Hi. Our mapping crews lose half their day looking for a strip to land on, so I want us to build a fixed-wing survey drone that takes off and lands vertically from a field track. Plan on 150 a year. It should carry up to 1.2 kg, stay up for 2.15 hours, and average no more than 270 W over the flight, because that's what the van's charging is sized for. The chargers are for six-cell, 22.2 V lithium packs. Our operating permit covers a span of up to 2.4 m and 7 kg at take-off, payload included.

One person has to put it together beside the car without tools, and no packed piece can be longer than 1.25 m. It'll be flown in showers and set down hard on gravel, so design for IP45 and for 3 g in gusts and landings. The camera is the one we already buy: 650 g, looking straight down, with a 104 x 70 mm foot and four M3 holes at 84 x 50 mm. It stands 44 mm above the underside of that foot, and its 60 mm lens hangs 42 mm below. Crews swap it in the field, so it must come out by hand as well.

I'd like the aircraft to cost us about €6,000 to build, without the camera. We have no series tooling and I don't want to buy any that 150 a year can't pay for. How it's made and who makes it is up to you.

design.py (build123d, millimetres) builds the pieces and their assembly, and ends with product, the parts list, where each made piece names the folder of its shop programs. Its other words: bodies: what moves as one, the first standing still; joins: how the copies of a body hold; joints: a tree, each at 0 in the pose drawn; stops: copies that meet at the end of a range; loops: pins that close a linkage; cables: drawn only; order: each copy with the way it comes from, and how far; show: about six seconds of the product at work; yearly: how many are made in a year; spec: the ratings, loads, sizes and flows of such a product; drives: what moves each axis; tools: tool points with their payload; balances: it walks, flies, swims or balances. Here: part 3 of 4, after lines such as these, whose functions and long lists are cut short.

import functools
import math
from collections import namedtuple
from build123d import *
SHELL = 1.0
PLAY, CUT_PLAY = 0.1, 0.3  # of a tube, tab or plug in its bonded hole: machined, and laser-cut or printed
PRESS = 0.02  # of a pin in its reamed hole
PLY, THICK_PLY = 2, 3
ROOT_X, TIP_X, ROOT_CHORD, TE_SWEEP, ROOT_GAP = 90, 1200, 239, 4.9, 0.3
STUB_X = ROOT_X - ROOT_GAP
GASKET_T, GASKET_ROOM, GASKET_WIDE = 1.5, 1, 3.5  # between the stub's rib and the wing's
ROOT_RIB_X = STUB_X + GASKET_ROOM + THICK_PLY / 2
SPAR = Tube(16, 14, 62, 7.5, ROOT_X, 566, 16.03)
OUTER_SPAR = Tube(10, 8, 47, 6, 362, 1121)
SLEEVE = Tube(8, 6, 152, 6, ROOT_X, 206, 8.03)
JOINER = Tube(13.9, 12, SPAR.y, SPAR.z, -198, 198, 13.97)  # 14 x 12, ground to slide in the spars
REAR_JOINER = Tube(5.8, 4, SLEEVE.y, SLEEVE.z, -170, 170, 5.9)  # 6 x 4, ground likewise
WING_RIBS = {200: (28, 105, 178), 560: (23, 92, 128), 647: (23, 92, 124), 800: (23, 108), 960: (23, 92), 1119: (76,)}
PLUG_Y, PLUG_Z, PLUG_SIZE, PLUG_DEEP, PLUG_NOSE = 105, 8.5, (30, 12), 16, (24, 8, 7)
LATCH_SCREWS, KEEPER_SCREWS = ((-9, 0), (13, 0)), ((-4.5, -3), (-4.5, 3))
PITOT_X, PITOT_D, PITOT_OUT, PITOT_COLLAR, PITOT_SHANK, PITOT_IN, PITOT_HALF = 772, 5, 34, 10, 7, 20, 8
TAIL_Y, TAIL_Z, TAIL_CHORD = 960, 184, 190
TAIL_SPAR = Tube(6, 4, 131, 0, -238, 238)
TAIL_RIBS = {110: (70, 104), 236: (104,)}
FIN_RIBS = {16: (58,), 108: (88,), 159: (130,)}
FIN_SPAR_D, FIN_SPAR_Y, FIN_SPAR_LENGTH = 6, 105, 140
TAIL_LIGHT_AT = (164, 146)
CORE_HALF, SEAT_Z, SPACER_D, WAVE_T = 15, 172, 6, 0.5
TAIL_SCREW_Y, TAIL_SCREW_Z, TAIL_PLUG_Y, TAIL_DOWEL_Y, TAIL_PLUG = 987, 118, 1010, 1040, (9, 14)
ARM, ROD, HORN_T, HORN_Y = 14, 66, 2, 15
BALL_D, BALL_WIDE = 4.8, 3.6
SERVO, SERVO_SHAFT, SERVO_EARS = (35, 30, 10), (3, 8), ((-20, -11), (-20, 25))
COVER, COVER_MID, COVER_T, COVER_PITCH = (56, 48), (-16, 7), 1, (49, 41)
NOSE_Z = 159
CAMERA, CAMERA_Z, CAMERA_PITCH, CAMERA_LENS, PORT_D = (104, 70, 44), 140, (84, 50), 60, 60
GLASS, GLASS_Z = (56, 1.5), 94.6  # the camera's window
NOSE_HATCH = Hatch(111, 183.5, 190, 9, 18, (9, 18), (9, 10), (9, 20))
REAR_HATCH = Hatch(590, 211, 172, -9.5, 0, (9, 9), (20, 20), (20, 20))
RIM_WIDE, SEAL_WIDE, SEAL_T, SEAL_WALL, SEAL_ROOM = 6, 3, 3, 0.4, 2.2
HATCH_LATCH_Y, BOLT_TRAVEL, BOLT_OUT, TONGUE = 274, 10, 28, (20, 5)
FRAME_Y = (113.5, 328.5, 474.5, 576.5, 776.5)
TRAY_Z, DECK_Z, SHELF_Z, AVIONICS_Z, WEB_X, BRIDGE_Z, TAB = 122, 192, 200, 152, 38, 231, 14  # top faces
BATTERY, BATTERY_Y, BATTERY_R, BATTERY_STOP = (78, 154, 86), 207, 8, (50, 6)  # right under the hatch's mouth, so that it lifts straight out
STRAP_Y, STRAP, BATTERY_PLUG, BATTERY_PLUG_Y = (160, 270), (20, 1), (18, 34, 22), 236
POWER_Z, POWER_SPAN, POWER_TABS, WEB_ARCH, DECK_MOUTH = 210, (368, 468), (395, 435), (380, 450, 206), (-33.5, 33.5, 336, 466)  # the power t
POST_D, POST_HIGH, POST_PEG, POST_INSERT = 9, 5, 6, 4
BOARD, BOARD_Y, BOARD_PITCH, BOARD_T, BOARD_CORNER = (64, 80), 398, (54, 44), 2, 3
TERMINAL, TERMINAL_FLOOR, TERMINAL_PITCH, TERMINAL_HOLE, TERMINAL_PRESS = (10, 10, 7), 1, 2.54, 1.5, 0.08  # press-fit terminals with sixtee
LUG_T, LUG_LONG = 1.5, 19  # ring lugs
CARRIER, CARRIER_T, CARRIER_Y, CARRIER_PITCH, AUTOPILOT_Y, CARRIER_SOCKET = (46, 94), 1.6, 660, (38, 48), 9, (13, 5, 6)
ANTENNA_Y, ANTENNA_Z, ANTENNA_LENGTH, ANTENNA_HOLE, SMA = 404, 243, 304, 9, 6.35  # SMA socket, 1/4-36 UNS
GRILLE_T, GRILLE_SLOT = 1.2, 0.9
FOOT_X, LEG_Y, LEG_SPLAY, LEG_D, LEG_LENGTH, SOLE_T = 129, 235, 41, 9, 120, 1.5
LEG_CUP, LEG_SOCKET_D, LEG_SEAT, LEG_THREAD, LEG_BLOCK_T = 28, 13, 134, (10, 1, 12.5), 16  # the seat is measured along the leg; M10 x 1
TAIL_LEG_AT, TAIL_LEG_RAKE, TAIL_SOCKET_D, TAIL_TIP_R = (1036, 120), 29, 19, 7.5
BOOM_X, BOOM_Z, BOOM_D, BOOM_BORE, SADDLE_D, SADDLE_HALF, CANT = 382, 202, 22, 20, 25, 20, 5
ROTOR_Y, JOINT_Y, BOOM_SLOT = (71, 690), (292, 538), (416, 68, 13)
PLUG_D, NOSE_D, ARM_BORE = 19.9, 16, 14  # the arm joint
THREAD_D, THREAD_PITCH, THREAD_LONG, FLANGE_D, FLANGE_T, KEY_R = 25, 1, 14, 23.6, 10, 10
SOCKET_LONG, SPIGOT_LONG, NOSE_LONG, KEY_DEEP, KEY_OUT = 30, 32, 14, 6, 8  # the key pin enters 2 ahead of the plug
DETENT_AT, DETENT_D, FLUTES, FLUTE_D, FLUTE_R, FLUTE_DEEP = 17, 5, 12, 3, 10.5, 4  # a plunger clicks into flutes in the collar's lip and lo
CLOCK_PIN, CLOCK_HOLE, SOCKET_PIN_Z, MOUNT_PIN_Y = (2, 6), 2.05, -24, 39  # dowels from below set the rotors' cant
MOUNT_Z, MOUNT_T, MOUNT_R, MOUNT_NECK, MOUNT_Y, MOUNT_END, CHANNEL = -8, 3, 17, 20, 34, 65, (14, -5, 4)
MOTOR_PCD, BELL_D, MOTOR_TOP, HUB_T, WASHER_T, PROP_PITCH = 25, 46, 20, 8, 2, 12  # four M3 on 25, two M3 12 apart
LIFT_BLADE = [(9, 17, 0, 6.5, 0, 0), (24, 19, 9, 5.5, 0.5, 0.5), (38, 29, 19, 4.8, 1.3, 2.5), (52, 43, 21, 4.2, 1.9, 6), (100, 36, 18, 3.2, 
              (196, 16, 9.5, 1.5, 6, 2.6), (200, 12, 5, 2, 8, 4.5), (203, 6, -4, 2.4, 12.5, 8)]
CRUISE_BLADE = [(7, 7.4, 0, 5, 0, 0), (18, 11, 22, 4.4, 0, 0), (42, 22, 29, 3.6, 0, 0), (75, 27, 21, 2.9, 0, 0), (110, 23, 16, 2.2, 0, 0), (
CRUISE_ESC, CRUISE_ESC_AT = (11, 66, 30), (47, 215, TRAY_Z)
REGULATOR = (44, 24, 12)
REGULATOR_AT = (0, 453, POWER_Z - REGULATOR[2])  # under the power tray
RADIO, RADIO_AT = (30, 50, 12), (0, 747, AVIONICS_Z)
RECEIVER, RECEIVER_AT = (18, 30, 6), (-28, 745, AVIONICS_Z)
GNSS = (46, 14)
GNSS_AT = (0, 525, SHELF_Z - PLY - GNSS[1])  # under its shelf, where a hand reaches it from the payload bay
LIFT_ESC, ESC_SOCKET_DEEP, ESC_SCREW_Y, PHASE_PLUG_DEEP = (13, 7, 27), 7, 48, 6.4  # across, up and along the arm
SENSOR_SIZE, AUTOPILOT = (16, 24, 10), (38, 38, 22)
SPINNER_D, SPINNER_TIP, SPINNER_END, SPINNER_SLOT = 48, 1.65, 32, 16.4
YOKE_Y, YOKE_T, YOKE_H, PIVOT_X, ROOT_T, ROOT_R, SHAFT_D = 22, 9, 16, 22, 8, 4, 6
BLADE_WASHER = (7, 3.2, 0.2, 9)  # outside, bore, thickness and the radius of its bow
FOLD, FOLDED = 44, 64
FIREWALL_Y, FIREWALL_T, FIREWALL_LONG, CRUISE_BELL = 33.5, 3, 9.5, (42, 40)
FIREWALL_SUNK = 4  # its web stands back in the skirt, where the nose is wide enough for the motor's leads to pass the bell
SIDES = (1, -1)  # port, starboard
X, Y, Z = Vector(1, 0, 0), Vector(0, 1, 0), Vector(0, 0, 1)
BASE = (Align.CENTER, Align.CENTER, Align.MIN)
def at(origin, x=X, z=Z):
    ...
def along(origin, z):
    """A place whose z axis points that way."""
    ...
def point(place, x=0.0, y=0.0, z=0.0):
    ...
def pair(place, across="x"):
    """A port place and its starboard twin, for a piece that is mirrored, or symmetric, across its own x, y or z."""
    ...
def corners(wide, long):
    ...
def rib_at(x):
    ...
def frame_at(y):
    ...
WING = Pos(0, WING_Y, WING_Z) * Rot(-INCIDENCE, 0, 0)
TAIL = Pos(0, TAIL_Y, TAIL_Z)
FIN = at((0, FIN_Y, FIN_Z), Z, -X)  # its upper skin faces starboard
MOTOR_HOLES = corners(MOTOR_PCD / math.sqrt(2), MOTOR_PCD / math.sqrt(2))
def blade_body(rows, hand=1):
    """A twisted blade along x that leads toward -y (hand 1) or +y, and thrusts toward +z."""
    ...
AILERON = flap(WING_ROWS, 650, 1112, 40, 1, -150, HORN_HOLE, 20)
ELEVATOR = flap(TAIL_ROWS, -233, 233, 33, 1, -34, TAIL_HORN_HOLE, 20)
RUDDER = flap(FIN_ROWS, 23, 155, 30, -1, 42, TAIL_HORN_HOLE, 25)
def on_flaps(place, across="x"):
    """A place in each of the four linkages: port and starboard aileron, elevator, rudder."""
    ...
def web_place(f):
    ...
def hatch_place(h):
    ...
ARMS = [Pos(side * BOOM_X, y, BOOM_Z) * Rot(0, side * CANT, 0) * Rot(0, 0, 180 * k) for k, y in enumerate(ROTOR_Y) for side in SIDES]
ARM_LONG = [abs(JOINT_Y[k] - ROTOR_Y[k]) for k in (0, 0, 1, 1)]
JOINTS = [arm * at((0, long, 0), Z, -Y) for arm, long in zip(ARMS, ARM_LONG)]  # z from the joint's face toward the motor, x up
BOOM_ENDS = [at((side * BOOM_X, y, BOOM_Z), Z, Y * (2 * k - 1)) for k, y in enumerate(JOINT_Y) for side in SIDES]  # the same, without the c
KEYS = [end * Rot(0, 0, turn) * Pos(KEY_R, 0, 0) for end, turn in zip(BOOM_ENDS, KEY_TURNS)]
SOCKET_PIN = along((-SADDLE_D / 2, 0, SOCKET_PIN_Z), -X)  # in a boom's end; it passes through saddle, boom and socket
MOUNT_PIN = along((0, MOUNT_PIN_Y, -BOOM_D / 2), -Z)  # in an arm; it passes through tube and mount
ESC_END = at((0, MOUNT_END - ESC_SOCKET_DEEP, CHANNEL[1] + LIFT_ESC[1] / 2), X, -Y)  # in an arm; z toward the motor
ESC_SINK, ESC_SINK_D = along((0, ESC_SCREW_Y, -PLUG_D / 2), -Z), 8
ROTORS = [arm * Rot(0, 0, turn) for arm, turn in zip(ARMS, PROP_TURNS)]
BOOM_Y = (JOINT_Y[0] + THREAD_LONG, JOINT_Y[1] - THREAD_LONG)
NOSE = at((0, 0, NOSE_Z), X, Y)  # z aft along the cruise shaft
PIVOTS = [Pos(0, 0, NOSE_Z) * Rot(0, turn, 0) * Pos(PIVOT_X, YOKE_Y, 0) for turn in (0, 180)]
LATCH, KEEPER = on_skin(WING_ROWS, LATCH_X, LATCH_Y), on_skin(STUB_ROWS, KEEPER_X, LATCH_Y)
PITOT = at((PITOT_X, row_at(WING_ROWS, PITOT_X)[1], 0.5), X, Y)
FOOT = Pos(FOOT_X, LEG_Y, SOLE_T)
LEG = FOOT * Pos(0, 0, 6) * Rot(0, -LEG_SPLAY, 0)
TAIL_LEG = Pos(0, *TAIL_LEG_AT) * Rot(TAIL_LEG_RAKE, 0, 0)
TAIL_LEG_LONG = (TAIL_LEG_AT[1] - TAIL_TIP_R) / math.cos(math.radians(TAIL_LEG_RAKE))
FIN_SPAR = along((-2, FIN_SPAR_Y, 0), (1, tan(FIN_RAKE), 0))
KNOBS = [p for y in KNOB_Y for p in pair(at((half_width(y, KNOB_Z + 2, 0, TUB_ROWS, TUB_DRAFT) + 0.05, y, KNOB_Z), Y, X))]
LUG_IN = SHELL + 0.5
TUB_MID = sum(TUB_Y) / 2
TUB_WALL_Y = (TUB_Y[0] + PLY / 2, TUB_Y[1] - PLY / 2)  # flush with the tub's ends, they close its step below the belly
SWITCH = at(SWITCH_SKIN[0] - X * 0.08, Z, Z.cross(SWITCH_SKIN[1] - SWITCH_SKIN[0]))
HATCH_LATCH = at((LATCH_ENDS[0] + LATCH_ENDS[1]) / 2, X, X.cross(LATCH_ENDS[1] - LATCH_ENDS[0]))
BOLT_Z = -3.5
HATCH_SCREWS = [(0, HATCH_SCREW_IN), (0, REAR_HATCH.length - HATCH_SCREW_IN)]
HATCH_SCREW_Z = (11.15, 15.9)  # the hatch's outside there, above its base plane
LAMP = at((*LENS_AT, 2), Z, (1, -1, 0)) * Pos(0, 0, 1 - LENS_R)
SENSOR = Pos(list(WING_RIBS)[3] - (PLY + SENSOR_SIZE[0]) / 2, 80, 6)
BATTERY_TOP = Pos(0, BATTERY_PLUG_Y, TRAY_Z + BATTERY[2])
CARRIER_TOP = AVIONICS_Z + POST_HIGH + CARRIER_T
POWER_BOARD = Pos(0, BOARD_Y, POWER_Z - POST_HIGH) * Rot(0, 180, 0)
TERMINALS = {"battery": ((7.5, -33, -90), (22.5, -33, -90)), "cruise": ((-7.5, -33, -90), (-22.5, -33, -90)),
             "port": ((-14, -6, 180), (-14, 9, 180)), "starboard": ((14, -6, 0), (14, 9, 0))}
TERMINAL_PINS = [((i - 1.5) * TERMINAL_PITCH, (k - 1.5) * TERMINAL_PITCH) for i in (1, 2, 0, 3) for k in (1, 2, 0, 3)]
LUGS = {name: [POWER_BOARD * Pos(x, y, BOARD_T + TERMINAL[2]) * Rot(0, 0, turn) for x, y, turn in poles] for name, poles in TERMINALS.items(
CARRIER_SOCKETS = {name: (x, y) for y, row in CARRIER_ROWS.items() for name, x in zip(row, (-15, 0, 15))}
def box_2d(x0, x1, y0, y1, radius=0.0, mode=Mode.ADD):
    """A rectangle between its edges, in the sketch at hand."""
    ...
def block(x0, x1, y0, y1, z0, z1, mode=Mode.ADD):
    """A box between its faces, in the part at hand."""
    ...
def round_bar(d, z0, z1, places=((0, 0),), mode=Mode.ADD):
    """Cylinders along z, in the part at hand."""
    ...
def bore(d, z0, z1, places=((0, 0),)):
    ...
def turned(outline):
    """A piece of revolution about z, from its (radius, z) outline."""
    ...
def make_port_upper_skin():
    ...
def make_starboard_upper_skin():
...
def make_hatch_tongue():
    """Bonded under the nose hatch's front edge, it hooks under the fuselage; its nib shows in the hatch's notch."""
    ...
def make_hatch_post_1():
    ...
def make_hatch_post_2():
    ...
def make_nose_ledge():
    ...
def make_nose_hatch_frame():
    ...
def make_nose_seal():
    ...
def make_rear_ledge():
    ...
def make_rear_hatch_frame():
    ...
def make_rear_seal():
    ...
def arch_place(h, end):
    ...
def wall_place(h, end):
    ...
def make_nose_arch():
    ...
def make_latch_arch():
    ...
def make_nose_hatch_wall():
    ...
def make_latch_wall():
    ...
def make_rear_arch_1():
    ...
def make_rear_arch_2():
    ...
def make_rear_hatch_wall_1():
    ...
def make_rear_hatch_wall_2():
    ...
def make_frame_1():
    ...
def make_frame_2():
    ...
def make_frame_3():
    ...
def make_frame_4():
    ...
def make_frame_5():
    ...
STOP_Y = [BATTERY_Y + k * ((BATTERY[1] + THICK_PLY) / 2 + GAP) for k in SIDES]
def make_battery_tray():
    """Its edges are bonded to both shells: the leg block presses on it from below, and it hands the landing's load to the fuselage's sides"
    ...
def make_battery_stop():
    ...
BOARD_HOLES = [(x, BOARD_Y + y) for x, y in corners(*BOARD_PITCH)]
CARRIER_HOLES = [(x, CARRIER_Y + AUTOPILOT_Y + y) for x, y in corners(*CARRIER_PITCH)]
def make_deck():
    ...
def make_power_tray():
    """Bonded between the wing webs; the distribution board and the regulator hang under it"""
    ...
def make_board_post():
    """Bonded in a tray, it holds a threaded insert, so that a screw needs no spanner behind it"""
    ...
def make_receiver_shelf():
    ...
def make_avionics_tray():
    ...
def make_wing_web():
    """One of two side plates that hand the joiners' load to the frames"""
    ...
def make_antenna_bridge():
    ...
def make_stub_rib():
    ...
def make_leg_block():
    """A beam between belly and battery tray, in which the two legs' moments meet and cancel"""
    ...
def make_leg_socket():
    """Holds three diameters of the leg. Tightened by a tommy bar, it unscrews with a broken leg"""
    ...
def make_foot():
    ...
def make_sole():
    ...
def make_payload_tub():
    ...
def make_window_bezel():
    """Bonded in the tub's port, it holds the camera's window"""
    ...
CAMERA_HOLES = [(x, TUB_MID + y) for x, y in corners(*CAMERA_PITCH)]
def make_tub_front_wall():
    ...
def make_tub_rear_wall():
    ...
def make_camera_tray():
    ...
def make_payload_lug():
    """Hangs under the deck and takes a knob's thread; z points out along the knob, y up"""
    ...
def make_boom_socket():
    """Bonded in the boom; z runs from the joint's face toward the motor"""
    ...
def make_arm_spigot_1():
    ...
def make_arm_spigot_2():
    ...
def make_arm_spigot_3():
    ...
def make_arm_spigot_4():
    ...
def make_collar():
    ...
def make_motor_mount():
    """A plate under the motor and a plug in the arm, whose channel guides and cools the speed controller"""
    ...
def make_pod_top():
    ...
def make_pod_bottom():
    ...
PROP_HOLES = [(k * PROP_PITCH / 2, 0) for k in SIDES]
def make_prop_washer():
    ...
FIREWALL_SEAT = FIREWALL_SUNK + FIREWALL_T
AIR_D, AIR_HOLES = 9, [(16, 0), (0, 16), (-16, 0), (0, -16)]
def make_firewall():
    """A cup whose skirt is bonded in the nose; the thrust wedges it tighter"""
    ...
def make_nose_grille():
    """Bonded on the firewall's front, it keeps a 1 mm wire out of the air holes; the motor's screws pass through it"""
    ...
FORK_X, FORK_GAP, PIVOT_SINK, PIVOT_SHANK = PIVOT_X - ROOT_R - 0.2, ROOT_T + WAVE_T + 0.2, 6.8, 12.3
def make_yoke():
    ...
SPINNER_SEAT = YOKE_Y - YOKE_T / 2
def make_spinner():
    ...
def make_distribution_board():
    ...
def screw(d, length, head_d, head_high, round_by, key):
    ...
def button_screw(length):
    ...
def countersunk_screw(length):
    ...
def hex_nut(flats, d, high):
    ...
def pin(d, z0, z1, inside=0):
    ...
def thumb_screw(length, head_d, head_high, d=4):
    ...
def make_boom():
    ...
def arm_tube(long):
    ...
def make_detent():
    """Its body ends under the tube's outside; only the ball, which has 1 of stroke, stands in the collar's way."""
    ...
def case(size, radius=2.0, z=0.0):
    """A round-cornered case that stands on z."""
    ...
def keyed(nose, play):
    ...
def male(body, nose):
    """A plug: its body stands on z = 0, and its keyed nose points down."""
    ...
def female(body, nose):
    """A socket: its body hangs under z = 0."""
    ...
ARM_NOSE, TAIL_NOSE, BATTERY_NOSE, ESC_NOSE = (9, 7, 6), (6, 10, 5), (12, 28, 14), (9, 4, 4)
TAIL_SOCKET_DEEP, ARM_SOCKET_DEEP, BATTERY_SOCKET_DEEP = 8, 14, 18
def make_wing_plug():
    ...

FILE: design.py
def make_wing_socket():
    return female(case((*PLUG_SIZE, PLUG_DEEP), z=-PLUG_DEEP), PLUG_NOSE)


def make_arm_plug():
    return male(pin(ARM_BORE - PLAY, 0, NOSE_LONG), ARM_NOSE)


def make_arm_socket():
    with BuildPart() as socket:
        add(female(pin(NOSE_D - PLAY, -ARM_SOCKET_DEEP, 0), ARM_NOSE))
        block(-NOSE_D, CLOCK_PIN[1] - SADDLE_D / 2 + PLAY, -CLOCK_HOLE / 2, CLOCK_HOLE / 2, -ARM_SOCKET_DEEP, 0, Mode.SUBTRACT)  # keyway for the dowel
    return socket.part


def make_tail_plug():
    return male(case((*TAIL_PLUG, TAIL_Z - SEAT_Z), 0.5), TAIL_NOSE)


def make_tail_socket():
    return female(case((*TAIL_PLUG, TAIL_SOCKET_DEEP), 0.5, -TAIL_SOCKET_DEEP), TAIL_NOSE)


def make_battery_plug():
    return male(case(BATTERY_PLUG), BATTERY_NOSE)


def make_battery_socket():
    return female(case((*BATTERY_PLUG[:2], BATTERY_SOCKET_DEEP), z=-BATTERY_SOCKET_DEEP), BATTERY_NOSE)


def make_controller_socket():
    return female(case((*LIFT_ESC[:2], ESC_SOCKET_DEEP), 1, -ESC_SOCKET_DEEP), ESC_NOSE)


def make_phase_plug():
    return male(case((*LIFT_ESC[:2], PHASE_PLUG_DEEP), 1), ESC_NOSE)


def make_power_terminal():
    """Its pins are square: only their corners bite into the copper of the plated holes"""
    with BuildPart() as terminal:
        Box(*TERMINAL, align=BASE)
        bore(4, TERMINAL_FLOOR, TERMINAL[2])
        with BuildSketch():
            with Locations(*TERMINAL_PINS):
                RegularPolygon((TERMINAL_HOLE + TERMINAL_PRESS) / 2, 4, rotation=45)
        extrude(amount=-BOARD_T - 1)
    return terminal.part


def lug(barrel):
    """A ring lug for an M4 screw; its lead leaves along x."""
    with BuildPart() as ring:
        round_bar(TERMINAL[0], 0, LUG_T)
        block(0, 8, -barrel / 2 + 0.5, barrel / 2 - 0.5, 0, LUG_T)
        round_bar(barrel, 7, LUG_LONG, [along((0, 0, LUG_T / 2), X)])
        bore(4.3, 0, LUG_T)
    return ring.part


# ================================================================ Bought: drives
def stator(base_d, base, teeth_d, z0, z1, shaft, scallops=()):
    """A motor's tapped base, bearing tube and twelve wound teeth."""
    with BuildPart() as piece:
        round_bar(base_d, 0, base)
        if scallops:  # air passes between its screws to the windings
            bore(AIR_D + 1, 0, base, scallops)
        round_bar(14, base, z1)
        with PolarLocations(teeth_d / 4 + 2.5, 12):
            with Locations((0, 0, (z0 + z1) / 2)):
                Box(teeth_d / 2 - 6, 2, z1 - z0 - 2)
        with PolarLocations(teeth_d / 2 - 4.8, 12):
            with Locations((0, 0, (z0 + z1) / 2)):
                Box(8, teeth_d / 8, z1 - z0)
        bore(3, 0, base, MOTOR_HOLES)
        bore(shaft + 0.1, 0, z1)
    return piece.part


def bell(d, z0, z1, top):
    """A magnet ring under a six-spoked end."""
    with BuildPart() as piece:
        add(turned([(d / 2, z0), (d / 2, z1 - 3.5), (d / 2 - 2, z1 - 1.5), (9, z1), (0, z1), (0, top), (9, top), (9, z1 - 2.5), (d / 2 - 2.8, z1 - 4), (d / 2 - 2.8, z0)]))
        with BuildSketch(Plane.XY.offset(z1)) as windows:
            Circle(d / 2 - 3)
            Circle(9.5, mode=Mode.SUBTRACT)
            with PolarLocations(d / 4, 6):
                Rectangle(d / 2, 2.6, mode=Mode.SUBTRACT)
            fillet(windows.vertices(), 1.5)
        extrude(amount=-5, mode=Mode.SUBTRACT)
    return piece.part


MOTOR_BASE, ROTOR_HUB = 6, 7
CRUISE_BASE = FIREWALL_Y + FIREWALL_SEAT
CRUISE_END = CRUISE_BASE + MOTOR_BASE + CRUISE_BELL[1]
SHAFT_FLAT, SHAFT_TAP = 2.5, 11


def make_lift_stator():
    return stator(36, MOTOR_BASE, BELL_D - 6, MOTOR_BASE + 1, MOTOR_TOP - ROTOR_HUB - MOUNT_Z - 0.05, 4)


def make_lift_rotor():
    with BuildPart() as rotor:
        add(bell(BELL_D, MOUNT_Z + MOTOR_BASE + 0.5, MOTOR_TOP, MOTOR_TOP - ROTOR_HUB))
        round_bar(4, MOUNT_Z + 1, MOTOR_TOP + HUB_T + WASHER_T)
        bore(3, MOTOR_TOP - ROTOR_HUB, MOTOR_TOP, PROP_HOLES)
    return rotor.part


def propeller(hand):
    blade = blade_body(LIFT_BLADE, hand).moved(Pos(0, 0, HUB_T / 2))
    with BuildPart() as prop:
        round_bar(25, 0, HUB_T)
        add([blade, blade.rotate(Axis.Z, 180)])
        bore(4.05, 0, HUB_T)
        bore(3.1, 0, HUB_T, PROP_HOLES)
    return prop.part


ESC_FOOT, ESC_TAP = Vector(0, -LIFT_ESC[1] / 2, MOUNT_END - ESC_SOCKET_DEEP - ESC_SCREW_Y), 4.5


def make_lift_controller():
    """It slides along the mount's channel into its socket, and one screw holds it. With the motor off it comes out through the pod's mouth"""
    with BuildPart() as controller:
        add(male(case(LIFT_ESC, 1), ESC_NOSE))
        add(keyed(ESC_NOSE, PLAY).moved(Pos(0, 0, LIFT_ESC[2])), mode=Mode.SUBTRACT)
        bore(3, 0, ESC_TAP, [along(ESC_FOOT, Y)])
    return controller.part


def make_cruise_stator():
    return stator(34, MOTOR_BASE, CRUISE_BELL[0] - 6, MOTOR_BASE + 1, CRUISE_END - ROTOR_HUB - CRUISE_BASE - 0.05, SHAFT_D, AIR_HOLES)


def make_cruise_rotor():
    with BuildPart() as rotor:
        add(bell(CRUISE_BELL[0], CRUISE_BASE + MOTOR_BASE + 0.5, CRUISE_END, CRUISE_END - ROTOR_HUB))
        round_bar(SHAFT_D - 0.02, SPINNER_SEAT, CRUISE_END)
        block(-3, 3, -SHAFT_FLAT, -4, SPINNER_SEAT + 2, SPINNER_SEAT + YOKE_T - 2, Mode.SUBTRACT)
        bore(3, SPINNER_SEAT, SPINNER_SEAT + SHAFT_TAP)
    return rotor.part


def make_cruise_blade():
    heel = PIVOT_X - FORK_X - 0.03
    with BuildPart() as blade:
        with BuildSketch():
            Circle(ROOT_R)
            box_2d(-heel, 0, -ROOT_R, 0)  # the heel stops it when it is open
            Polygon((0, -ROOT_R), (10, -2.9), (10, 2.9), (0, ROOT_R), align=None)
        extrude(amount=ROOT_T / 2, both=True)
        add(blade_body(CRUISE_BLADE, -1).rotate(Axis.X, 90))
        bore(3.06, -ROOT_T, ROOT_T)
    return blade.part


def make_blade_washer():
    """Drawn free; the fork flattens it by 0.25, which gives 17 N and over twice the friction that the blade's weight asks"""
    outside, inside, thick, bow = BLADE_WASHER
    with BuildPart() as washer:
        with BuildSketch(Plane.XZ):
            with Locations((0, bow)):
                Circle(bow)
                Circle(bow - thick, mode=Mode.SUBTRACT)
        extrude(amount=outside, both=True)
        round_bar(outside, -1, 2, mode=Mode.INTERSECT)
        bore(inside, -1, 2)
    return washer.part


def make_servo_case():
    top, front = SERVO_SHAFT
    with BuildPart() as servo:
        block(-top - SERVO[0], -top, -front, SERVO[1] - front, -SERVO[2] / 2, SERVO[2] / 2)
        fillet(servo.edges().filter_by(Axis.X), 1)
        with BuildSketch():
            SlotCenterPoint([sum(v) / 2 for v in zip(*SERVO_EARS)], SERVO_EARS[0], 5)
        extrude(amount=SERVO[2] / 2, both=True)
        bore(2, -SERVO[2] / 2, SERVO[2] / 2, SERVO_EARS)
        bore(5.05, -top - 6, -top, [along((0, 0, 0), X)])
    return servo.part


def make_servo_output():
    with BuildPart() as output:
        with BuildSketch(Plane.YZ):
            Circle(3.5)
            SlotCenterPoint((-ARM / 2, 0), (0, 0), 4.6)
            with Locations((-ARM, 0)):
                Circle(1, mode=Mode.SUBTRACT)
        extrude(amount=HORN_T / 2, both=True)
        round_bar(5, -SERVO_SHAFT[0] - 5.95, 0, [along((0, 0, 0), X)])
        round_bar(7, -SERVO_SHAFT[0] + 0.05, 0, [along((0, 0, 0), X)])
    return output.part


LINK_LONG, ROD_LONG = 15, 50


def make_ball():
    with BuildPart() as ball:
        Sphere(BALL_D / 2)
        block(-3, 3, -3, 3, -BALL_WIDE / 2, BALL_WIDE / 2, Mode.INTERSECT)
        bore(2.05, -3, 3)
    return ball.part


def make_ball_link():
    shank = [along((0, 0, 0), Y)]
    with BuildPart() as link:
        round_bar(7.5, -1.3, 1.3)
        round_bar(3.4, 3.2, LINK_LONG, shank)
        Sphere(BALL_D / 2 + 0.02, mode=Mode.SUBTRACT)
        bore(2, (ROD - ROD_LONG) / 2 - 1, LINK_LONG, shank)
    return link.part


# ================================================================ Bought: latches
HOOK_X = (2, 4.2)


def make_draw_latch():
    """Base, lever and wire loop of an over-centre latch, shut."""
    hook = point(LATCH.inverse() * KEEPER, HOOK_X[0], 0, 2.6)
    with BuildPart() as latch:
        add(case((30, 9, 0.8)).moved(Pos(2, 0)))
        with BuildSketch(Plane.XZ):
            Polygon((-5.5, 0.8), (9.5, 0.8), (9.5, 2.6), (19, 3.4), (19, 4), (2, 5.4), (-5.5, 4.4), align=None)
        extrude(amount=3.6, both=True)
        bore(4.6, 2, 6, LATCH_SCREWS[1:])
        with BuildSketch(Plane.XY.offset(hook.Z - 0.6)):
            box_2d(hook.X - 1.25, 4, -4.8, 4.8, 2)
            box_2d(hook.X - 0.05, 2.8, -3.6, 3.6, 0.8, Mode.SUBTRACT)
        extrude(amount=1.2)
        bore(2.4, 0, 1, LATCH_SCREWS)
    return latch.part


def make_keeper():
    with BuildPart() as keeper:
        add(case((12, 11, 0.8), 1.5).moved(Pos(-1.5, 0)))
        block(*HOOK_X, -2.5, 2.5, 0.8, 4.4)
        bore(2.4, 0, 1, KEEPER_SCREWS)
    return keeper.part


BOLT_PIN = 6


def make_hatch_latch():
    with BuildPart() as body:
        block(-4, 4, -19, 19, 2 * BOLT_Z, 0)
        bore(3.1, -17, 19, [along((0, 0, BOLT_Z), Y)])
        with BuildSketch():
            SlotCenterPoint((0, BOLT_PIN - BOLT_TRAVEL / 2), (0, BOLT_PIN), 2.6)
        extrude(amount=BOLT_Z, mode=Mode.SUBTRACT)
    return body.part


def make_hatch_bolt():
    with BuildPart() as bolt:
        round_bar(3, -4, BOLT_OUT, [along((0, 0, BOLT_Z), Y)])
        round_bar(2.5, BOLT_Z, 8, [(0, BOLT_PIN)])
    return bolt.part


# ================================================================ Bought: electronics, lights and sensors
def make_battery():
    """Six pouch cells in 1.03 litres, with a sunk socket and a loop to lift the pack by"""
    wide, long, high = BATTERY
    with BuildPart() as pack:
        Box(*BATTERY, align=BASE)
        fillet(pack.edges().filter_by(Axis.Y), BATTERY_R)
        fillet(pack.faces().filter_by(Axis.Y).edges(), 3)
        with BuildSketch(Plane.XZ.offset(6)):
            box_2d(-24, 24, high - 10, high + 11, 9)
            box_2d(-23, 23, high - 9, high + 10, 8, Mode.SUBTRACT)
        extrude(amount=12)
        socket = (BATTERY_PLUG[0] + PLAY, BATTERY_PLUG[1] + PLAY, BATTERY_SOCKET_DEEP)
        add(case(socket, z=high - BATTERY_SOCKET_DEEP).moved(Pos(0, BATTERY_PLUG_Y - BATTERY_Y)), mode=Mode.SUBTRACT)
    return pack.part


def make_strap():
    x, z0, z1, t = BATTERY[0] / 2, -THICK_PLY, BATTERY[2], STRAP[1]
    with BuildPart() as strap:
        for grow, mode in ((t, Mode.ADD), (0, Mode.SUBTRACT)):
            with BuildSketch(Plane.XZ) as loop:
                box_2d(-x - grow, x + grow, z0 - grow, z1 + grow)
                fillet(loop.vertices().group_by(Axis.Y)[-1], BATTERY_R + grow)
            extrude(amount=STRAP[0] / 2, both=True, mode=mode)
    return strap.part


def make_autopilot():
    with BuildPart() as pilot:
        add(case((*CARRIER, CARRIER_T), 3))
        add(case(AUTOPILOT, 3, CARRIER_T).moved(Pos(0, AUTOPILOT_Y)))
        with Locations(*[(x, y, CARRIER_T) for x, y in CARRIER_SOCKETS.values()]):
            Box(*CARRIER_SOCKET, align=BASE)
        bore(3.2, 0, CARRIER_T, [(x, AUTOPILOT_Y + y) for x, y in corners(*CARRIER_PITCH)])
    return pilot.part


def make_gnss_receiver():
    r, high = GNSS[0] / 2, GNSS[1]
    return turned([(0, 0), (r, 0), (r, high - 4), (r - 4, high), (0, high)])


def make_camera():
    wide, long, high = CAMERA
    with BuildPart() as camera:
        add(case((wide, long, 3), 6))
        add(case((wide - 32, long, high), 5))
        add(turned([(0, 0), (CAMERA_LENS / 2, 0), (CAMERA_LENS / 2, -high + 2), (CAMERA_LENS / 2 - 4, -high + 2), (CAMERA_LENS / 2 - 9, -high + 6), (0, -high + 4)]))
        bore(3.2, 0, 3, corners(*CAMERA_PITCH))
    return camera.part


SMA_TOP = ANTENNA_Z + 5 - BRIDGE_Z + PLY


def make_antenna_socket():
    with BuildPart() as socket:
        block(-4.5, 4.5, -4.5, 4.5, -9, 0)
        round_bar(SMA, 0, SMA_TOP)
        round_bar(4, 0, 11, [along((0, 0, -6), Y)])
    return socket.part


def make_antenna_grommet():
    """Closes the shell round the socket; the antenna's foot squeezes its upper lip"""
    inside, groove, lip = SMA / 2, ANTENNA_HOLE / 2, 6
    return turned([(inside, -3.3), (lip, -3.3), (lip, -2.3), (groove, -2.3), (groove, -1), (lip, -1), (lip, 0.2), (inside, 0.2)])


def make_antenna():
    end = ANTENNA_LENGTH
    return turned([(0, 6), (SMA / 2, 6), (SMA / 2, 0), (4.5, 0), (4.5, 3), (6.5, 4.5), (6.5, 10), (6.7, 10), (6.7, 23), (6.3, 23), (6, end - 72), (4.4, end - 64), (3.6, end - 3), (2, end), (0, end)])


PITOT_BARB, PITOT_BARBS, PITOT_HEAD = 2.4, [(k * 1.7, 0) for k in SIDES], 6  # silicone hoses 3 x 2 stretch over the barbs


def make_pitot_tube():
    r = PITOT_D / 2
    with BuildPart() as probe:
        add(turned([(0.6, -PITOT_OUT), (1.5, -PITOT_OUT + 0.6), (r, -PITOT_OUT + 3), (r, PITOT_IN + 4), (0, PITOT_IN + 4), (0, -20), (0.6, -20)]))
        round_bar(PITOT_HEAD, PITOT_IN, PITOT_IN + 4)
        round_bar(PITOT_BARB, PITOT_IN + 4, PITOT_IN + 9, PITOT_BARBS)
        bore(0.8, -r, r, [along((0, 0, -PITOT_OUT + 16), X)])
    return probe.part


def make_tail_light():
    h, y = TAIL_LIGHT_AT
    with BuildPart() as lamp:
        with BuildSketch():
            box_2d(h + PLAY, h + 8.5, y + PLAY, y + 36, 2.5)
        extrude(amount=3.2, both=True)
        fillet(lamp.faces().filter_by(Axis.Z).edges(), 0.8)
    return lamp.part


def make_tip_lamp():
    with BuildPart() as lamp:
        add(turned([(0, 0), (2.9, 0), (2.9, 1), (2.5, 1), (2.5, 6.1), (1.8, 7.8), (0, 8.6)]))
        block(-1.5, 1.5, -0.25, 0.25, -4, 0)
    return lamp.part


def make_arming_button():
    with BuildPart() as button:
        add(turned([(0, -12), (4.75, -12), (4.75, -SHELL - 0.25), (3.5, -SHELL - 0.25), (3.5, 3), (2, 3), (2, 5), (0, 5)]))
        block(-3, 3, -0.3, 0.3, -16, -12)
    return button.part

def make_tail_leg_tip():
    with BuildPart() as tip:
        Sphere(TAIL_TIP_R)
        round_bar(2 * TAIL_TIP_R, 0, 8)
        bore(12.1, 0, 8)
    return tip.part


# ================================================================ Where the copies lie
def copies(piece, places):
    return [place * piece for place in places]


def in_wings(place, across="x"):
    return pair(WING * place, across)


def wing_ribs(number):
    return in_wings(rib_at(list(WING_RIBS)[number - 1]), "z")


def tail_ribs(number):
    return pair(TAIL * rib_at(list(TAIL_RIBS)[number - 1]), "z")


def each(places, *inside):
    """Every inner place in every outer one."""
    return [place * p for place in places for p in inside]


def spots(points, z=0.0, down=False):
    return [Pos(x, y, z) * Rot(180 * down, 0, 0) for x, y in points]


def ball_at(f, end):
    """z along the ball's screw, y along the rod."""
    return f.rod * at((0, ROD * end, 0), Z * (2 * end - 1), X)


COVER_Z = -SERVO[2] / 2 - COVER_T
STRIPS, BAYS = on_flaps(lambda f: f.strip), on_flaps(lambda f: f.bay)
BALLS = [p for end in (0, 1) for p in on_flaps(lambda f: ball_at(f, end), "z")]
BALL_SCREWS = [p for end in (0, 1) for p in on_flaps(lambda f: ball_at(f, end) * Pos(0, 0, BALL_WIDE / 2))]
SERVO_SCREWS = [p for hole in spots(SERVO_EARS, COVER_Z, True) for p in on_flaps(lambda f: f.bay * hole)]
COVER_SCREWS = [p for hole in spots(COVER_HOLES, COVER_Z, True) for p in on_flaps(lambda f: f.bay * hole)]
LATCH_FIXINGS = [p for place, holes in ((KEEPER, KEEPER_SCREWS), (LATCH, LATCH_SCREWS)) for hole in spots(holes, 0.8) for p in in_wings(place * hole)]
NOSE_LID, REAR_LID, RING_Z = hatch_place(NOSE_HATCH), hatch_place(REAR_HATCH), (SEAL_ROOM + PLY) / 2
YOKE, TAIL_JOINT = Pos(0, YOKE_Y, NOSE_Z), Pos(0, TAIL_PLUG_Y, SEAT_Z)
POSTS = spots(BOARD_HOLES, POWER_Z, True) + spots(CARRIER_HOLES, AVIONICS_Z) + each([REAR_LID], *spots(HATCH_SCREWS, -SEAL_ROOM / 2 - PLY, True))
ALL_LUGS = [place for poles in LUGS.values() for place in poles]
HORNS, CLOCK_PINS = on_flaps(lambda f: f.horn, "z"), each(BOOM_ENDS, SOCKET_PIN) + each(ARMS, MOUNT_PIN)

if __name__ == "__main__":
    assembly = Compound(children=[
        Pos() * make_port_fuselage(),  # Port fuselage-1
        Pos() * make_starboard_fuselage(),  # Starboard fuselage-1
        frame_at(FRAME_Y[0]) * make_frame_1(),  # Frame 1-1
        frame_at(FRAME_Y[1]) * make_frame_2(),  # Frame 2-1
        frame_at(FRAME_Y[2]) * make_frame_3(),  # Frame 3-1
        frame_at(FRAME_Y[3]) * make_frame_4(),  # Frame 4-1
        frame_at(FRAME_Y[4]) * make_frame_5(),  # Frame 5-1
        Pos(0, 0, TRAY_Z - THICK_PLY / 2) * make_battery_tray(),  # Battery tray-1
        Pos(0, 0, DECK_Z - PLY / 2) * make_deck(),  # Deck-1
        Pos(0, 0, SHELF_Z - PLY / 2) * make_receiver_shelf(),  # Receiver shelf-1
        Pos(0, 0, AVIONICS_Z - PLY / 2) * make_avionics_tray(),  # Avionics tray-1
        Pos() * make_inlet_grille(),  # Inlet grille-1
        Pos() * make_outlet_grille(),  # Outlet grille-1
        *copies(make_wing_web(), pair(rib_at(WEB_X), "z")),  # Wing web
        Pos(0, ANTENNA_Y, BRIDGE_Z - PLY / 2) * make_antenna_bridge(),  # Antenna bridge-1
        *copies(make_stub_rib(), in_wings(rib_at(STUB_X - THICK_PLY / 2), "z")),  # Stub rib
        WING * tube_at(JOINER) * joiner(JOINER),  # Joiner-1
        WING * tube_at(REAR_JOINER) * joiner(REAR_JOINER),  # Rear joiner-1
        *copies(make_wing_socket(), in_wings(at((STUB_X, PLUG_Y, PLUG_Z), Y, X))),  # Wing socket
        WING * make_port_keeper_block(),  # Port keeper block-1
        WING * make_starboard_keeper_block(),  # Starboard keeper block-1
        *copies(make_keeper(), in_wings(KEEPER, "y")),  # Keeper
        *copies(make_draw_latch(), in_wings(LATCH, "y")),  # Draw latch
        *copies(screw(2.2, 6.5, 4.2, 1.8, 0.7, 1.5), LATCH_FIXINGS),  # Latch screw

        NOSE_LID * make_nose_hatch(),  # Nose hatch-1
        NOSE_LID * make_hatch_tongue(),  # Hatch tongue-1
        NOSE_LID * Pos(0, 0, RING_Z) * make_nose_hatch_frame(),  # Nose hatch frame-1
        NOSE_LID * Pos(0, 0, -RING_Z) * make_nose_ledge(),  # Nose ledge-1
        NOSE_LID * Pos(0, 0, -SEAL_ROOM / 2) * make_nose_seal(),  # Nose seal-1
        HATCH_LATCH * make_hatch_latch(),  # Hatch latch-1
        HATCH_LATCH * make_hatch_bolt(),  # Hatch bolt-1
        arch_place(NOSE_HATCH, 0) * make_nose_arch(),  # Nose arch-1
        arch_place(NOSE_HATCH, 1) * make_latch_arch(),  # Latch arch-1
        wall_place(NOSE_HATCH, 0) * make_nose_hatch_wall(),  # Nose hatch wall-1
        wall_place(NOSE_HATCH, 1) * make_latch_wall(),  # Latch wall-1
        arch_place(REAR_HATCH, 0) * make_rear_arch_1(),  # Rear arch 1-1
        arch_place(REAR_HATCH, 1) * make_rear_arch_2(),  # Rear arch 2-1
        wall_place(REAR_HATCH, 0) * make_rear_hatch_wall_1(),  # Rear hatch wall 1-1
        wall_place(REAR_HATCH, 1) * make_rear_hatch_wall_2(),  # Rear hatch wall 2-1
        REAR_LID * make_rear_hatch(),  # Rear hatch-1
        REAR_LID * Pos(0, 0, RING_Z) * make_rear_hatch_frame(),  # Rear hatch frame-1
        REAR_LID * Pos(0, 0, -RING_Z) * make_rear_ledge(),  # Rear ledge-1
        REAR_LID * Pos(0, 0, -SEAL_ROOM / 2) * make_rear_seal(),  # Rear seal-1
        REAR_LID * make_hatch_post_1(),  # Hatch post 1-1
        REAR_LID * make_hatch_post_2(),  # Hatch post 2-1
        *copies(screw(3, 25, 5.6, 2, 1.4, 2), [REAR_LID * Pos(*spot, z) for spot, z in zip(HATCH_SCREWS, HATCH_SCREW_Z)]),  # Hatch screw

        Pos() * make_payload_tub(),  # Payload tub-1
        Pos() * make_window_bezel(),  # Window bezel-1
        Pos(0, TUB_MID, GLASS_Z) * pin(GLASS[0], 0, GLASS[1]),  # Camera window-1
        frame_at(TUB_WALL_Y[0]) * make_tub_front_wall(),  # Tub front wall-1
        frame_at(TUB_WALL_Y[1]) * make_tub_rear_wall(),  # Tub rear wall-1
        Pos(0, 0, CAMERA_Z - THICK_PLY / 2) * make_camera_tray(),  # Camera tray-1
        Pos(0, TUB_MID, CAMERA_Z) * make_camera(),  # Camera-1
        *copies(thumb_screw(10, 9, 25, 3), spots(CAMERA_HOLES, CAMERA_Z + 3 + WAVE_T)),  # Tray screw
        *copies(pin(8, 0, WAVE_T, 3.2), spots(CAMERA_HOLES, CAMERA_Z + 3)),  # Tray washer
        *copies(hex_nut(5.5, 3, 2.4), spots(CAMERA_HOLES, CAMERA_Z - THICK_PLY, True)),  # Tray nut
        *copies(make_payload_lug(), each(KNOBS, Pos(0, 0, -LUG_IN))),  # Payload lug
        *copies(pin(5, -8, 0, 4), [*each(KNOBS, Pos(0, 0, -LUG_IN)), along((0, TAIL_SCREW_Y, SEAT_Z), -Z)]),  # Insert
        *copies(thumb_screw(10, 11, 8), KNOBS),  # Payload knob

        frame_at(LEG_Y) * make_leg_block(),  # Leg block-1
        *copies(make_leg_socket(), pair(LEG * Pos(0, 0, LEG_SEAT))),  # Leg socket
        *copies(tube(LEG_D, LEG_D - 2, LEG_LENGTH), pair(LEG)),  # Leg
        *copies(make_foot(), pair(FOOT, "y")),  # Foot
        *copies(make_sole(), pair(FOOT * Pos(0, 0, -SOLE_T / 2))),  # Sole
        Pos() * make_tail_seat(),  # Tail seat-1
        TAIL_LEG * make_tail_leg_socket(),  # Tail leg socket-1
        TAIL_LEG * make_tail_leg(),  # Tail leg-1
        TAIL_LEG * Pos(0, 0, -TAIL_LEG_LONG) * make_tail_leg_tip(),  # Tail leg tip-1

        Pos(0, BATTERY_Y, TRAY_Z) * make_battery(),  # Battery-1
        *copies(make_strap(), [Pos(0, y, TRAY_Z) for y in STRAP_Y]),  # Battery strap
        *copies(make_battery_stop(), [Pos(0, 0, TRAY_Z) * frame_at(y) for y in STOP_Y]),  # Battery stop
        BATTERY_TOP * make_battery_plug(),  # Battery plug-1
        BATTERY_TOP * make_battery_socket(),  # Battery socket-1
        Pos(0, 0, POWER_Z + PLY / 2) * make_power_tray(),  # Power tray-1
        POWER_BOARD * make_distribution_board(),  # Distribution board-1
        *copies(make_power_terminal(), [POWER_BOARD * Pos(x, y, BOARD_T) for poles in TERMINALS.values() for x, y, _ in poles]),  # Power terminal
        *copies(lug(8), ALL_LUGS[:2]),  # Main lug
        *copies(lug(5.4), ALL_LUGS[2:]),  # Branch lug
        *copies(screw(4, 6, 7.6, 2.2, 1.8, 2.5), each(ALL_LUGS, Pos(0, 0, LUG_T))),  # Terminal screw
        Pos(0, CARRIER_Y, AVIONICS_Z + POST_HIGH) * make_autopilot(),  # Autopilot-1
        *copies(make_board_post(), POSTS),  # Board post
        *copies(pin(POST_INSERT, -POST_INSERT, 0, 3), each(POSTS, Pos(0, 0, POST_HIGH))),  # Post insert
        *copies(button_screw(6), spots(BOARD_HOLES, POWER_Z - POST_HIGH - BOARD_T, True) + spots(CARRIER_HOLES, CARRIER_TOP)),  # Board screw
        Pos(CRUISE_ESC_AT) * case(CRUISE_ESC),  # Cruise controller-1
        Pos(REGULATOR_AT) * case(REGULATOR),  # Regulator-1
        Pos(RADIO_AT) * case(RADIO),  # Data radio-1
        Pos(RECEIVER_AT) * case(RECEIVER),  # Control receiver-1
        Pos(GNSS_AT) * make_gnss_receiver(),  # Satellite receiver-1
        SWITCH * make_arming_button(),  # Arming button-1
        SWITCH * hex_nut(10, 7, 1.8),  # Button nut-1
        Pos(0, ANTENNA_Y, BRIDGE_Z - PLY) * make_antenna_socket(),  # Antenna socket-1
        Pos(0, ANTENNA_Y, BRIDGE_Z) * hex_nut(8, SMA, 1.6),  # Antenna nut-1
        Pos(0, ANTENNA_Y, ANTENNA_Z) * make_antenna_grommet(),  # Antenna grommet-1
        Pos(0, ANTENNA_Y, ANTENNA_Z) * make_antenna(),  # Antenna-1

        NOSE * Pos(0, 0, FIREWALL_Y) * make_firewall(),  # Firewall-1
        NOSE * Pos(0, 0, FIREWALL_Y + FIREWALL_SUNK - GRILLE_T / 2) * make_nose_grille(),  # Nose grille-1
        NOSE * Pos(0, 0, CRUISE_BASE) * make_cruise_stator(),  # Cruise stator-1
        NOSE * make_cruise_rotor(),  # Cruise rotor-1
        YOKE * make_yoke(),  # Yoke-1
        YOKE * Pos(0, 0, SHAFT_FLAT + 5) * pin(3, -5, 0),  # Set screw-1
        *copies(make_cruise_blade(), each(PIVOTS, Pos(0, 0, (FORK_GAP - ROOT_T) / 2 - PRESS) * Rot(0, 0, FOLD))),  # Cruise blade
        *copies(make_blade_washer(), each(PIVOTS, Pos(0, 0, -FORK_GAP / 2))),  # Blade washer
        *copies(countersunk_screw(YOKE_H), [YOKE * Pos(k * PIVOT_X, 0, YOKE_H / 2) for k in SIDES]),  # Pivot screw
        NOSE * make_spinner(),  # Spinner-1
        NOSE * Pos(0, 0, SPINNER_TIP) * Rot(180, 0, 0) * button_screw(25),  # Spinner screw-1

        WING * make_port_upper_skin(),  # Port upper skin-1
        WING * make_starboard_upper_skin(),  # Starboard upper skin-1
        WING * make_port_lower_skin(),  # Port lower skin-1
        WING * make_starboard_lower_skin(),  # Starboard lower skin-1
        WING * make_port_root_skin(),  # Port root skin-1
        WING * make_starboard_root_skin(),  # Starboard root skin-1
        *copies(make_root_rib(), in_wings(rib_at(ROOT_RIB_X), "z")),  # Root rib
        *copies(make_root_gasket(), in_wings(rib_at(STUB_X + GASKET_ROOM - GASKET_T / 2), "z")),  # Root gasket
        *copies(make_wing_rib_1(), wing_ribs(1)),  # Wing rib 1
        *copies(make_wing_rib_2(), wing_ribs(2)),  # Wing rib 2
        *copies(make_wing_rib_3(), wing_ribs(3)),  # Wing rib 3
        *copies(make_wing_rib_4(), wing_ribs(4)),  # Wing rib 4
        *copies(make_wing_rib_5(), wing_ribs(5)),  # Wing rib 5
        *copies(make_wing_rib_6(), wing_ribs(6)),  # Wing rib 6
        *copies(make_nose_strip_1(), in_wings(Pos(), "z")),  # Nose strip 1
        *copies(make_nose_strip_2(), in_wings(Pos(), "z")),  # Nose strip 2
        *copies(make_nose_strip_3(), in_wings(Pos(), "z")),  # Nose strip 3
        *copies(make_aileron_web(), in_wings(web_place(AILERON), "z")),  # Aileron web
        *copies(stock_tube(SPAR), in_wings(tube_at(SPAR))),  # Spar
        *copies(stock_tube(OUTER_SPAR), in_wings(tube_at(OUTER_SPAR))),  # Outer spar
        *copies(stock_tube(SLEEVE), in_wings(tube_at(SLEEVE))),  # Rear sleeve
        WING * make_port_saddle(),  # Port saddle-1
        WING * make_starboard_saddle(),  # Starboard saddle-1
        WING * make_port_latch_block(),  # Port latch block-1
        WING * make_starboard_latch_block(),  # Starboard latch block-1
        *copies(make_wing_plug(), in_wings(at((ROOT_X, PLUG_Y, PLUG_Z), Y, X))),  # Wing plug
        WING * make_port_lens(),  # Port lens-1
        WING * make_starboard_lens(),  # Starboard lens-1
        WING * LAMP * make_tip_lamp(),  # Red lamp-1
        in_wings(LAMP)[1] * make_tip_lamp(),  # Green lamp-1
        WING * make_pitot_block(),  # Pitot block-1
        WING * PITOT * make_pitot_socket(),  # Pitot socket-1
        WING * PITOT * make_pitot_tube(),  # Pitot tube-1
        WING * SENSOR * case(SENSOR_SIZE, 1, -SENSOR_SIZE[2] / 2),  # Airspeed sensor-1

        *copies(make_boom(), pair(at((BOOM_X, BOOM_Y[0], BOOM_Z), Z, Y), "y")),  # Boom
        *copies(make_boom_liner(), pair(Pos(BOOM_X, BOOM_SLOT[0], BOOM_Z + BOOM_D / 2))),  # Boom liner
        *copies(make_boom_socket(), BOOM_ENDS),  # Boom socket
        *copies(pin(2, 0, KEY_DEEP + KEY_OUT), each(KEYS, Pos(0, 0, -KEY_DEEP))),  # Key pin
        *copies(pin(CLOCK_PIN[0], 0, CLOCK_PIN[1]), each(CLOCK_PINS, Pos(0, 0, -CLOCK_PIN[1]))),  # Clocking pin
        *copies(make_arm_socket(), each(BOOM_ENDS, Pos(0, 0, -NOSE_LONG - PLAY))),  # Arm socket
        *copies(make_arm_plug(), each(BOOM_ENDS, Pos(0, 0, -NOSE_LONG))),  # Arm plug
        JOINTS[0] * make_arm_spigot_1(),  # Arm spigot 1-1
        JOINTS[1] * make_arm_spigot_2(),  # Arm spigot 2-1
        JOINTS[2] * make_arm_spigot_3(),  # Arm spigot 3-1
        JOINTS[3] * make_arm_spigot_4(),  # Arm spigot 4-1
        *copies(make_collar(), JOINTS),  # Collar
        *copies(make_detent(), each(JOINTS, along((0, 0, DETENT_AT), X))),  # Collar stop
        *copies(arm_tube(ARM_LONG[0]), JOINTS[:2]),  # Front arm
        *copies(arm_tube(ARM_LONG[2]), JOINTS[2:]),  # Rear arm
        *copies(make_motor_mount(), ARMS),  # Motor mount
        *copies(make_controller_socket(), each(ARMS, ESC_END)),  # Controller socket
        *copies(make_lift_controller(), each(ARMS, ESC_END)),  # Lift controller
        *copies(countersunk_screw(8), each(ARMS, ESC_SINK * Pos(0, 0, 3.36 - ESC_SINK_D / 2))),  # Controller screw
        *copies(make_phase_plug(), each(ARMS, ESC_END * Pos(0, 0, LIFT_ESC[2]))),  # Phase plug
        *copies(make_pod_top(), each(ARMS, at((0, 0, 0), Z, -X))),  # Pod top
        *copies(make_pod_bottom(), each(ARMS, at((0, 0, 0), -Z, X))),  # Pod bottom
        *copies(make_lift_stator(), each(ARMS, Pos(0, 0, MOUNT_Z))),  # Lift stator
        *copies(make_lift_rotor(), ROTORS),  # Lift rotor
        *copies(button_screw(8), each(ARMS, *spots(MOTOR_HOLES, MOUNT_Z - MOUNT_T, True)) + each([NOSE], *spots(MOTOR_HOLES, FIREWALL_Y + FIREWALL_SUNK, True))),  # Motor screw
        *copies(propeller(1), each(ROTORS[::3], Pos(0, 0, MOTOR_TOP))),  # Clockwise propeller
        *copies(propeller(-1), each(ROTORS[1:3], Pos(0, 0, MOTOR_TOP))),  # Anticlockwise propeller
        *copies(make_prop_washer(), each(ROTORS, Pos(0, 0, MOTOR_TOP + HUB_T + WASHER_T / 2))),  # Prop washer
        *copies(button_screw(16), each(ROTORS, *spots(PROP_HOLES, MOTOR_TOP + HUB_T + WASHER_T))),  # Prop screw

        TAIL * make_tailplane_upper_skin(),  # Tailplane upper skin-1
        TAIL * make_tailplane_lower_skin(),  # Tailplane lower skin-1
        FIN * make_fin_port_skin(),  # Fin port skin-1
        FIN * make_fin_starboard_skin(),  # Fin starboard skin-1
        TAIL * make_tail_core(),  # Tail core-1
        TAIL * tube_at(TAIL_SPAR) * stock_tube(TAIL_SPAR),  # Tail spar-1
        FIN * FIN_SPAR * tube(FIN_SPAR_D, FIN_SPAR_D - 2, FIN_SPAR_LENGTH),  # Fin spar-1
        *copies(make_tail_rib_1(), tail_ribs(1)),  # Tail rib 1
        *copies(make_tail_rib_2(), tail_ribs(2)),  # Tail rib 2
        FIN * rib_at(list(FIN_RIBS)[0]) * make_fin_rib_1(),  # Fin rib 1-1
        FIN * rib_at(list(FIN_RIBS)[1]) * make_fin_rib_2(),  # Fin rib 2-1
        FIN * rib_at(list(FIN_RIBS)[2]) * make_fin_rib_3(),  # Fin rib 3-1
        TAIL * web_place(ELEVATOR) * make_elevator_web(),  # Elevator web-1
        FIN * web_place(RUDDER) * make_rudder_web(),  # Rudder web-1
        FIN * make_tail_light(),  # Tail light-1
        TAIL_JOINT * make_tail_plug(),  # Tail plug-1
        TAIL_JOINT * make_tail_socket(),  # Tail socket-1
        Pos(0, TAIL_DOWEL_Y, SEAT_Z - 8) * pin(4, 0, 16),  # Tail pin-1
        Pos(0, TAIL_SCREW_Y, TAIL_SCREW_Z + WAVE_T) * tube(SPACER_D, 4.4, SPACER_LONG),  # Tail spacer-1
        Pos(0, TAIL_SCREW_Y, TAIL_SCREW_Z) * pin(9, 0, WAVE_T, 4.3),  # Tail washer-1
        along((0, TAIL_SCREW_Y, TAIL_SCREW_Z), -Z) * thumb_screw(60, 12, 11),  # Tail screw-1

        STRIPS[0] * make_port_aileron(),  # Port aileron-1
        STRIPS[1] * make_starboard_aileron(),  # Starboard aileron-1
        STRIPS[2] * make_elevator(),  # Elevator-1
        STRIPS[3] * make_rudder(),  # Rudder-1
        *copies(hinge_tape(AILERON), STRIPS[:2]),  # Aileron hinge
        STRIPS[2] * hinge_tape(ELEVATOR),  # Elevator hinge-1
        STRIPS[3] * hinge_tape(RUDDER),  # Rudder hinge-1
        *copies(make_horn(), HORNS[:2]),  # Horn
        *copies(make_tail_horn(), HORNS[2:]),  # Tail horn
        BAYS[0] * make_port_servo_frame(),  # Port servo frame-1
        BAYS[1] * make_starboard_servo_frame(),  # Starboard servo frame-1
        BAYS[2] * make_elevator_servo_frame(),  # Elevator servo frame-1
        BAYS[3] * make_rudder_servo_frame(),  # Rudder servo frame-1
        *copies(make_servo_cover(), on_flaps(lambda f: f.bay * Pos(0, 0, COVER_Z + COVER_T / 2), "z")),  # Servo cover
        *copies(make_servo_case(), on_flaps(lambda f: f.bay, "z")),  # Servo case
        *copies(make_servo_output(), on_flaps(lambda f: f.shaft, "z")),  # Servo output
        *copies(screw(2, 5, 4, 1.6, 0.8, 1.3), SERVO_SCREWS),  # Servo screw
        *copies(screw(2.2, 6.5, 4.2, 1.8, 0.7, 1.5), COVER_SCREWS),  # Cover screw
        *copies(pin(2, -ROD_LONG, 0), on_flaps(lambda f: f.rod * at((0, (ROD - ROD_LONG) / 2, 0), X, -Y))),  # Pushrod
        *copies(make_ball_link(), BALLS),  # Ball link
        *copies(hex_nut(4, 2, 1.6), each(BALLS, at((0, LINK_LONG, 0), X, Y))),  # Lock nut
        *copies(make_ball(), BALLS),  # Ball
        *copies(screw(2, 6, 3.8, 2, 0.2, 1.5), BALL_SCREWS),  # Ball screw
    ])


# ================================================================ Product
def names(piece, *numbers):
    return [f"{piece}-{n}" for n in numbers]


def ones(*pieces):
    return [f"{piece}-1" for piece in pieces]


def xyz(v):
    return [round(c, 3) + 0.0 for c in Vector(v)]


def made(material, finish, *pieces):
    return {name: {"folder": name.lower().replace(" ", "_"), "material": material, "finish": finish} for name in pieces}


def sided(*pieces):
    return [f"{side} {piece}" for piece in pieces for side in ("Port", "Starboard")]


def numbered(piece, count):
    return [f"{piece} {n + 1}" for n in range(count)]


def unit(name, grams, finish="black plastic", material="PA6", **more):
    return {"bought": name, "grams": grams, "finish": finish, "material": material, **more}


def carbon(d, inside, length, finish="black plastic"):
    return unit(f"carbon fibre tube {d:g} x {inside:g} x {length:g}", round(1.55e-3 * math.pi / 4 * (d * d - inside * inside) * length, 1), finish, "carbon fibre")


def carbon_tube(t):
    return carbon(t.d, t.bore, t.end - t.start)


def threads(d, pitch, z0, z1, places=((0, 0),), male=False):
    return [{"male": male, "d": d, "pitch": pitch, "from": [x, y, z0], "to": [x, y, z1]} for x, y in places]


LIFT_MOTOR, CRUISE_MOTOR = "brushless outrunner motor 4014, 400 rpm/V, 6S, 550 W", "brushless outrunner motor 3520, 400 rpm/V, 6S, 900 W"
SERVO_UNIT, BALL_LINK, SLIDE_LATCH = "digital wing servo 10 mm, metal gears, 0.65 N m, 500 degrees/s at 5.3 V", "ball link M2", "sprung canopy slide latch 38 mm"
HATCH_SEAL, HINGE_TAPE = "hollow silicone D seal 3 x 3, wall 0.4, 40 Shore A, self-adhesive", "stitched double aramid hinge tape 20 mm"
SMA_PITCH = round(25.4 / 36, 3)
PIECES = {
    **made("ASA", "white plastic", *sided("fuselage", "upper skin", "lower skin", "root skin"), "Nose hatch", "Rear hatch", "Payload tub", "Pod top", "Pod bottom",
           "Tailplane upper skin", "Tailplane lower skin", "Fin port skin", "Fin starboard skin"),
    **made("plywood", "plywood", *numbered("Frame", 5), *numbered("Wing rib", 6), *numbered("Tail rib", 2), *numbered("Fin rib", 3), "Root rib", "Stub rib", "Wing web",
           "Aileron web", "Elevator web", "Rudder web", "Battery tray", "Deck", "Receiver shelf", "Avionics tray", "Antenna bridge", "Nose ledge", "Nose hatch frame",
           "Rear ledge", "Rear hatch frame", "Nose arch", "Latch arch", "Nose hatch wall", "Latch wall", *numbered("Rear arch", 2), *numbered("Rear hatch wall", 2),
           "Power tray", "Battery stop", *numbered("Nose strip", 3), "Tub front wall", "Tub rear wall", "Camera tray"),
    **made("cedar", "white paint", *sided("aileron"), "Elevator", "Rudder"),
    **made("PA12", "white plastic", *sided("saddle", "latch block", "keeper block", "servo frame"), "Elevator servo frame", "Rudder servo frame", "Pitot block",
           "Tail core", "Tail seat", "Payload lug", "Board post", "Boom liner", "Nose grille", "Inlet grille", "Outlet grille", "Window bezel", *numbered("Hatch post", 2)),
    **made("PA12", "black plastic", "Foot", "Tail leg", "Hatch tongue"),
    **made("resin", "clear", *sided("lens")),
    **made("aluminium 6061-T6", "aluminium", "Boom socket", *numbered("Arm spigot", 4), "Motor mount", "Firewall", "Yoke", "Spinner", "Pitot socket", "Leg block",
           "Tail leg socket", "Horn", "Tail horn", "Prop washer"),
    **made("aluminium 7075-T6", "aluminium", "Leg socket"),
    **made("aluminium 6061-T6", "white paint", "Collar"),
    **made("ASA", "white plastic", "Servo cover"),
    **made("foam", "black rubber", "Root gasket"),
    **made("rubber EPDM", "black rubber", "Sole"),
    **made("FR4", "green plastic", "Distribution board"),

    "Joiner": carbon_tube(JOINER), "Rear joiner": carbon_tube(REAR_JOINER), "Spar": carbon_tube(SPAR), "Outer spar": carbon_tube(OUTER_SPAR),
    "Rear sleeve": carbon_tube(SLEEVE), "Tail spar": carbon_tube(TAIL_SPAR), "Fin spar": carbon(FIN_SPAR_D, FIN_SPAR_D - 2, FIN_SPAR_LENGTH),
    "Leg": carbon(LEG_D, LEG_D - 2, LEG_LENGTH), "Boom": carbon(BOOM_D, BOOM_BORE, BOOM_Y[1] - BOOM_Y[0], "white paint"),
    "Front arm": carbon(BOOM_D, BOOM_BORE, ARM_LONG[0] - MOUNT_Y - FLANGE_T, "white paint"),
    "Rear arm": carbon(BOOM_D, BOOM_BORE, ARM_LONG[2] - MOUNT_Y - FLANGE_T, "white paint"),

    "Lift stator": unit(LIFT_MOTOR, 78, "copper", "copper", threads=threads(3, 0.5, 0, MOTOR_BASE, MOTOR_HOLES)),

    "Lift rotor": unit(LIFT_MOTOR, 52, "blackened steel", "steel C45", threads=threads(3, 0.5, MOTOR_TOP, MOTOR_TOP - ROTOR_HUB, PROP_HOLES)),
    "Cruise stator": unit(CRUISE_MOTOR, 125, "copper", "copper", threads=threads(3, 0.5, 0, MOTOR_BASE, MOTOR_HOLES)),
    "Cruise rotor": unit(CRUISE_MOTOR, 85, "blackened steel", "steel C45", threads=threads(3, 0.5, SPINNER_SEAT, SPINNER_SEAT + SHAFT_TAP)),
    "Clockwise propeller": unit("carbon propeller 16 x 8 inch, clockwise", 26, "dark grey plastic", "carbon fibre"),
    "Anticlockwise propeller": unit("carbon propeller 16 x 8 inch, anticlockwise", 26, "dark grey plastic", "carbon fibre"),
    "Cruise blade": unit("folding carbon propeller blade 14 x 10 inch, 8 mm root", 13, "black plastic", "carbon fibre"),
    "Lift controller": unit("brushless speed controller 40 A, 6S, cased, with supply plug and motor socket", 11, "aluminium", "aluminium 6061-T6",
                            threads=[{"male": False, "d": 3, "pitch": 0.5, "from": xyz(ESC_FOOT), "to": xyz(ESC_FOOT + Y * ESC_TAP)}]),
    "Cruise controller": unit("brushless speed controller 60 A, 6S, with brake and current limit", 48),
    "Servo case": unit(SERVO_UNIT, 24, threads=threads(2, 0.4, -SERVO[2] / 2, SERVO[2] / 2, SERVO_EARS)),
    "Servo output": unit(SERVO_UNIT, 2, "aluminium", "aluminium 6061-T6", threads=[{"male": False, "d": 2, "pitch": 0.4, "from": [HORN_T / 2, -ARM, 0], "to": [-HORN_T / 2, -ARM, 0]}]),
    "Ball link": unit(BALL_LINK, 0.3, threads=[{"male": False, "d": 2, "pitch": 0.4, "from": [0, LINK_LONG, 0], "to": [0, (ROD - ROD_LONG) / 2 - 1, 0]}]),
    "Ball": unit(BALL_LINK, 0.3, "brass", "brass C360"),
    "Aileron hinge": unit(HINGE_TAPE, 3.5, "white plastic", flexible=True),
    "Elevator hinge": unit(HINGE_TAPE, 3.5, "white plastic", flexible=True),
    "Rudder hinge": unit(HINGE_TAPE, 1, "white plastic", flexible=True),

    "Battery": unit("semi-solid lithium-ion battery pack 6S 22.2 V 27 Ah, 7 C, with 200 A fuse, protection board and thermistor", 2100, "blue plastic"),
    "Battery strap": unit("hook-and-loop strap 20 mm", 6, "black fabric", "fabric", flexible=True),
    "Battery plug": unit("anti-spark plug, right-angled, 8 mm contacts, 200 A", 20, "yellow plastic"),
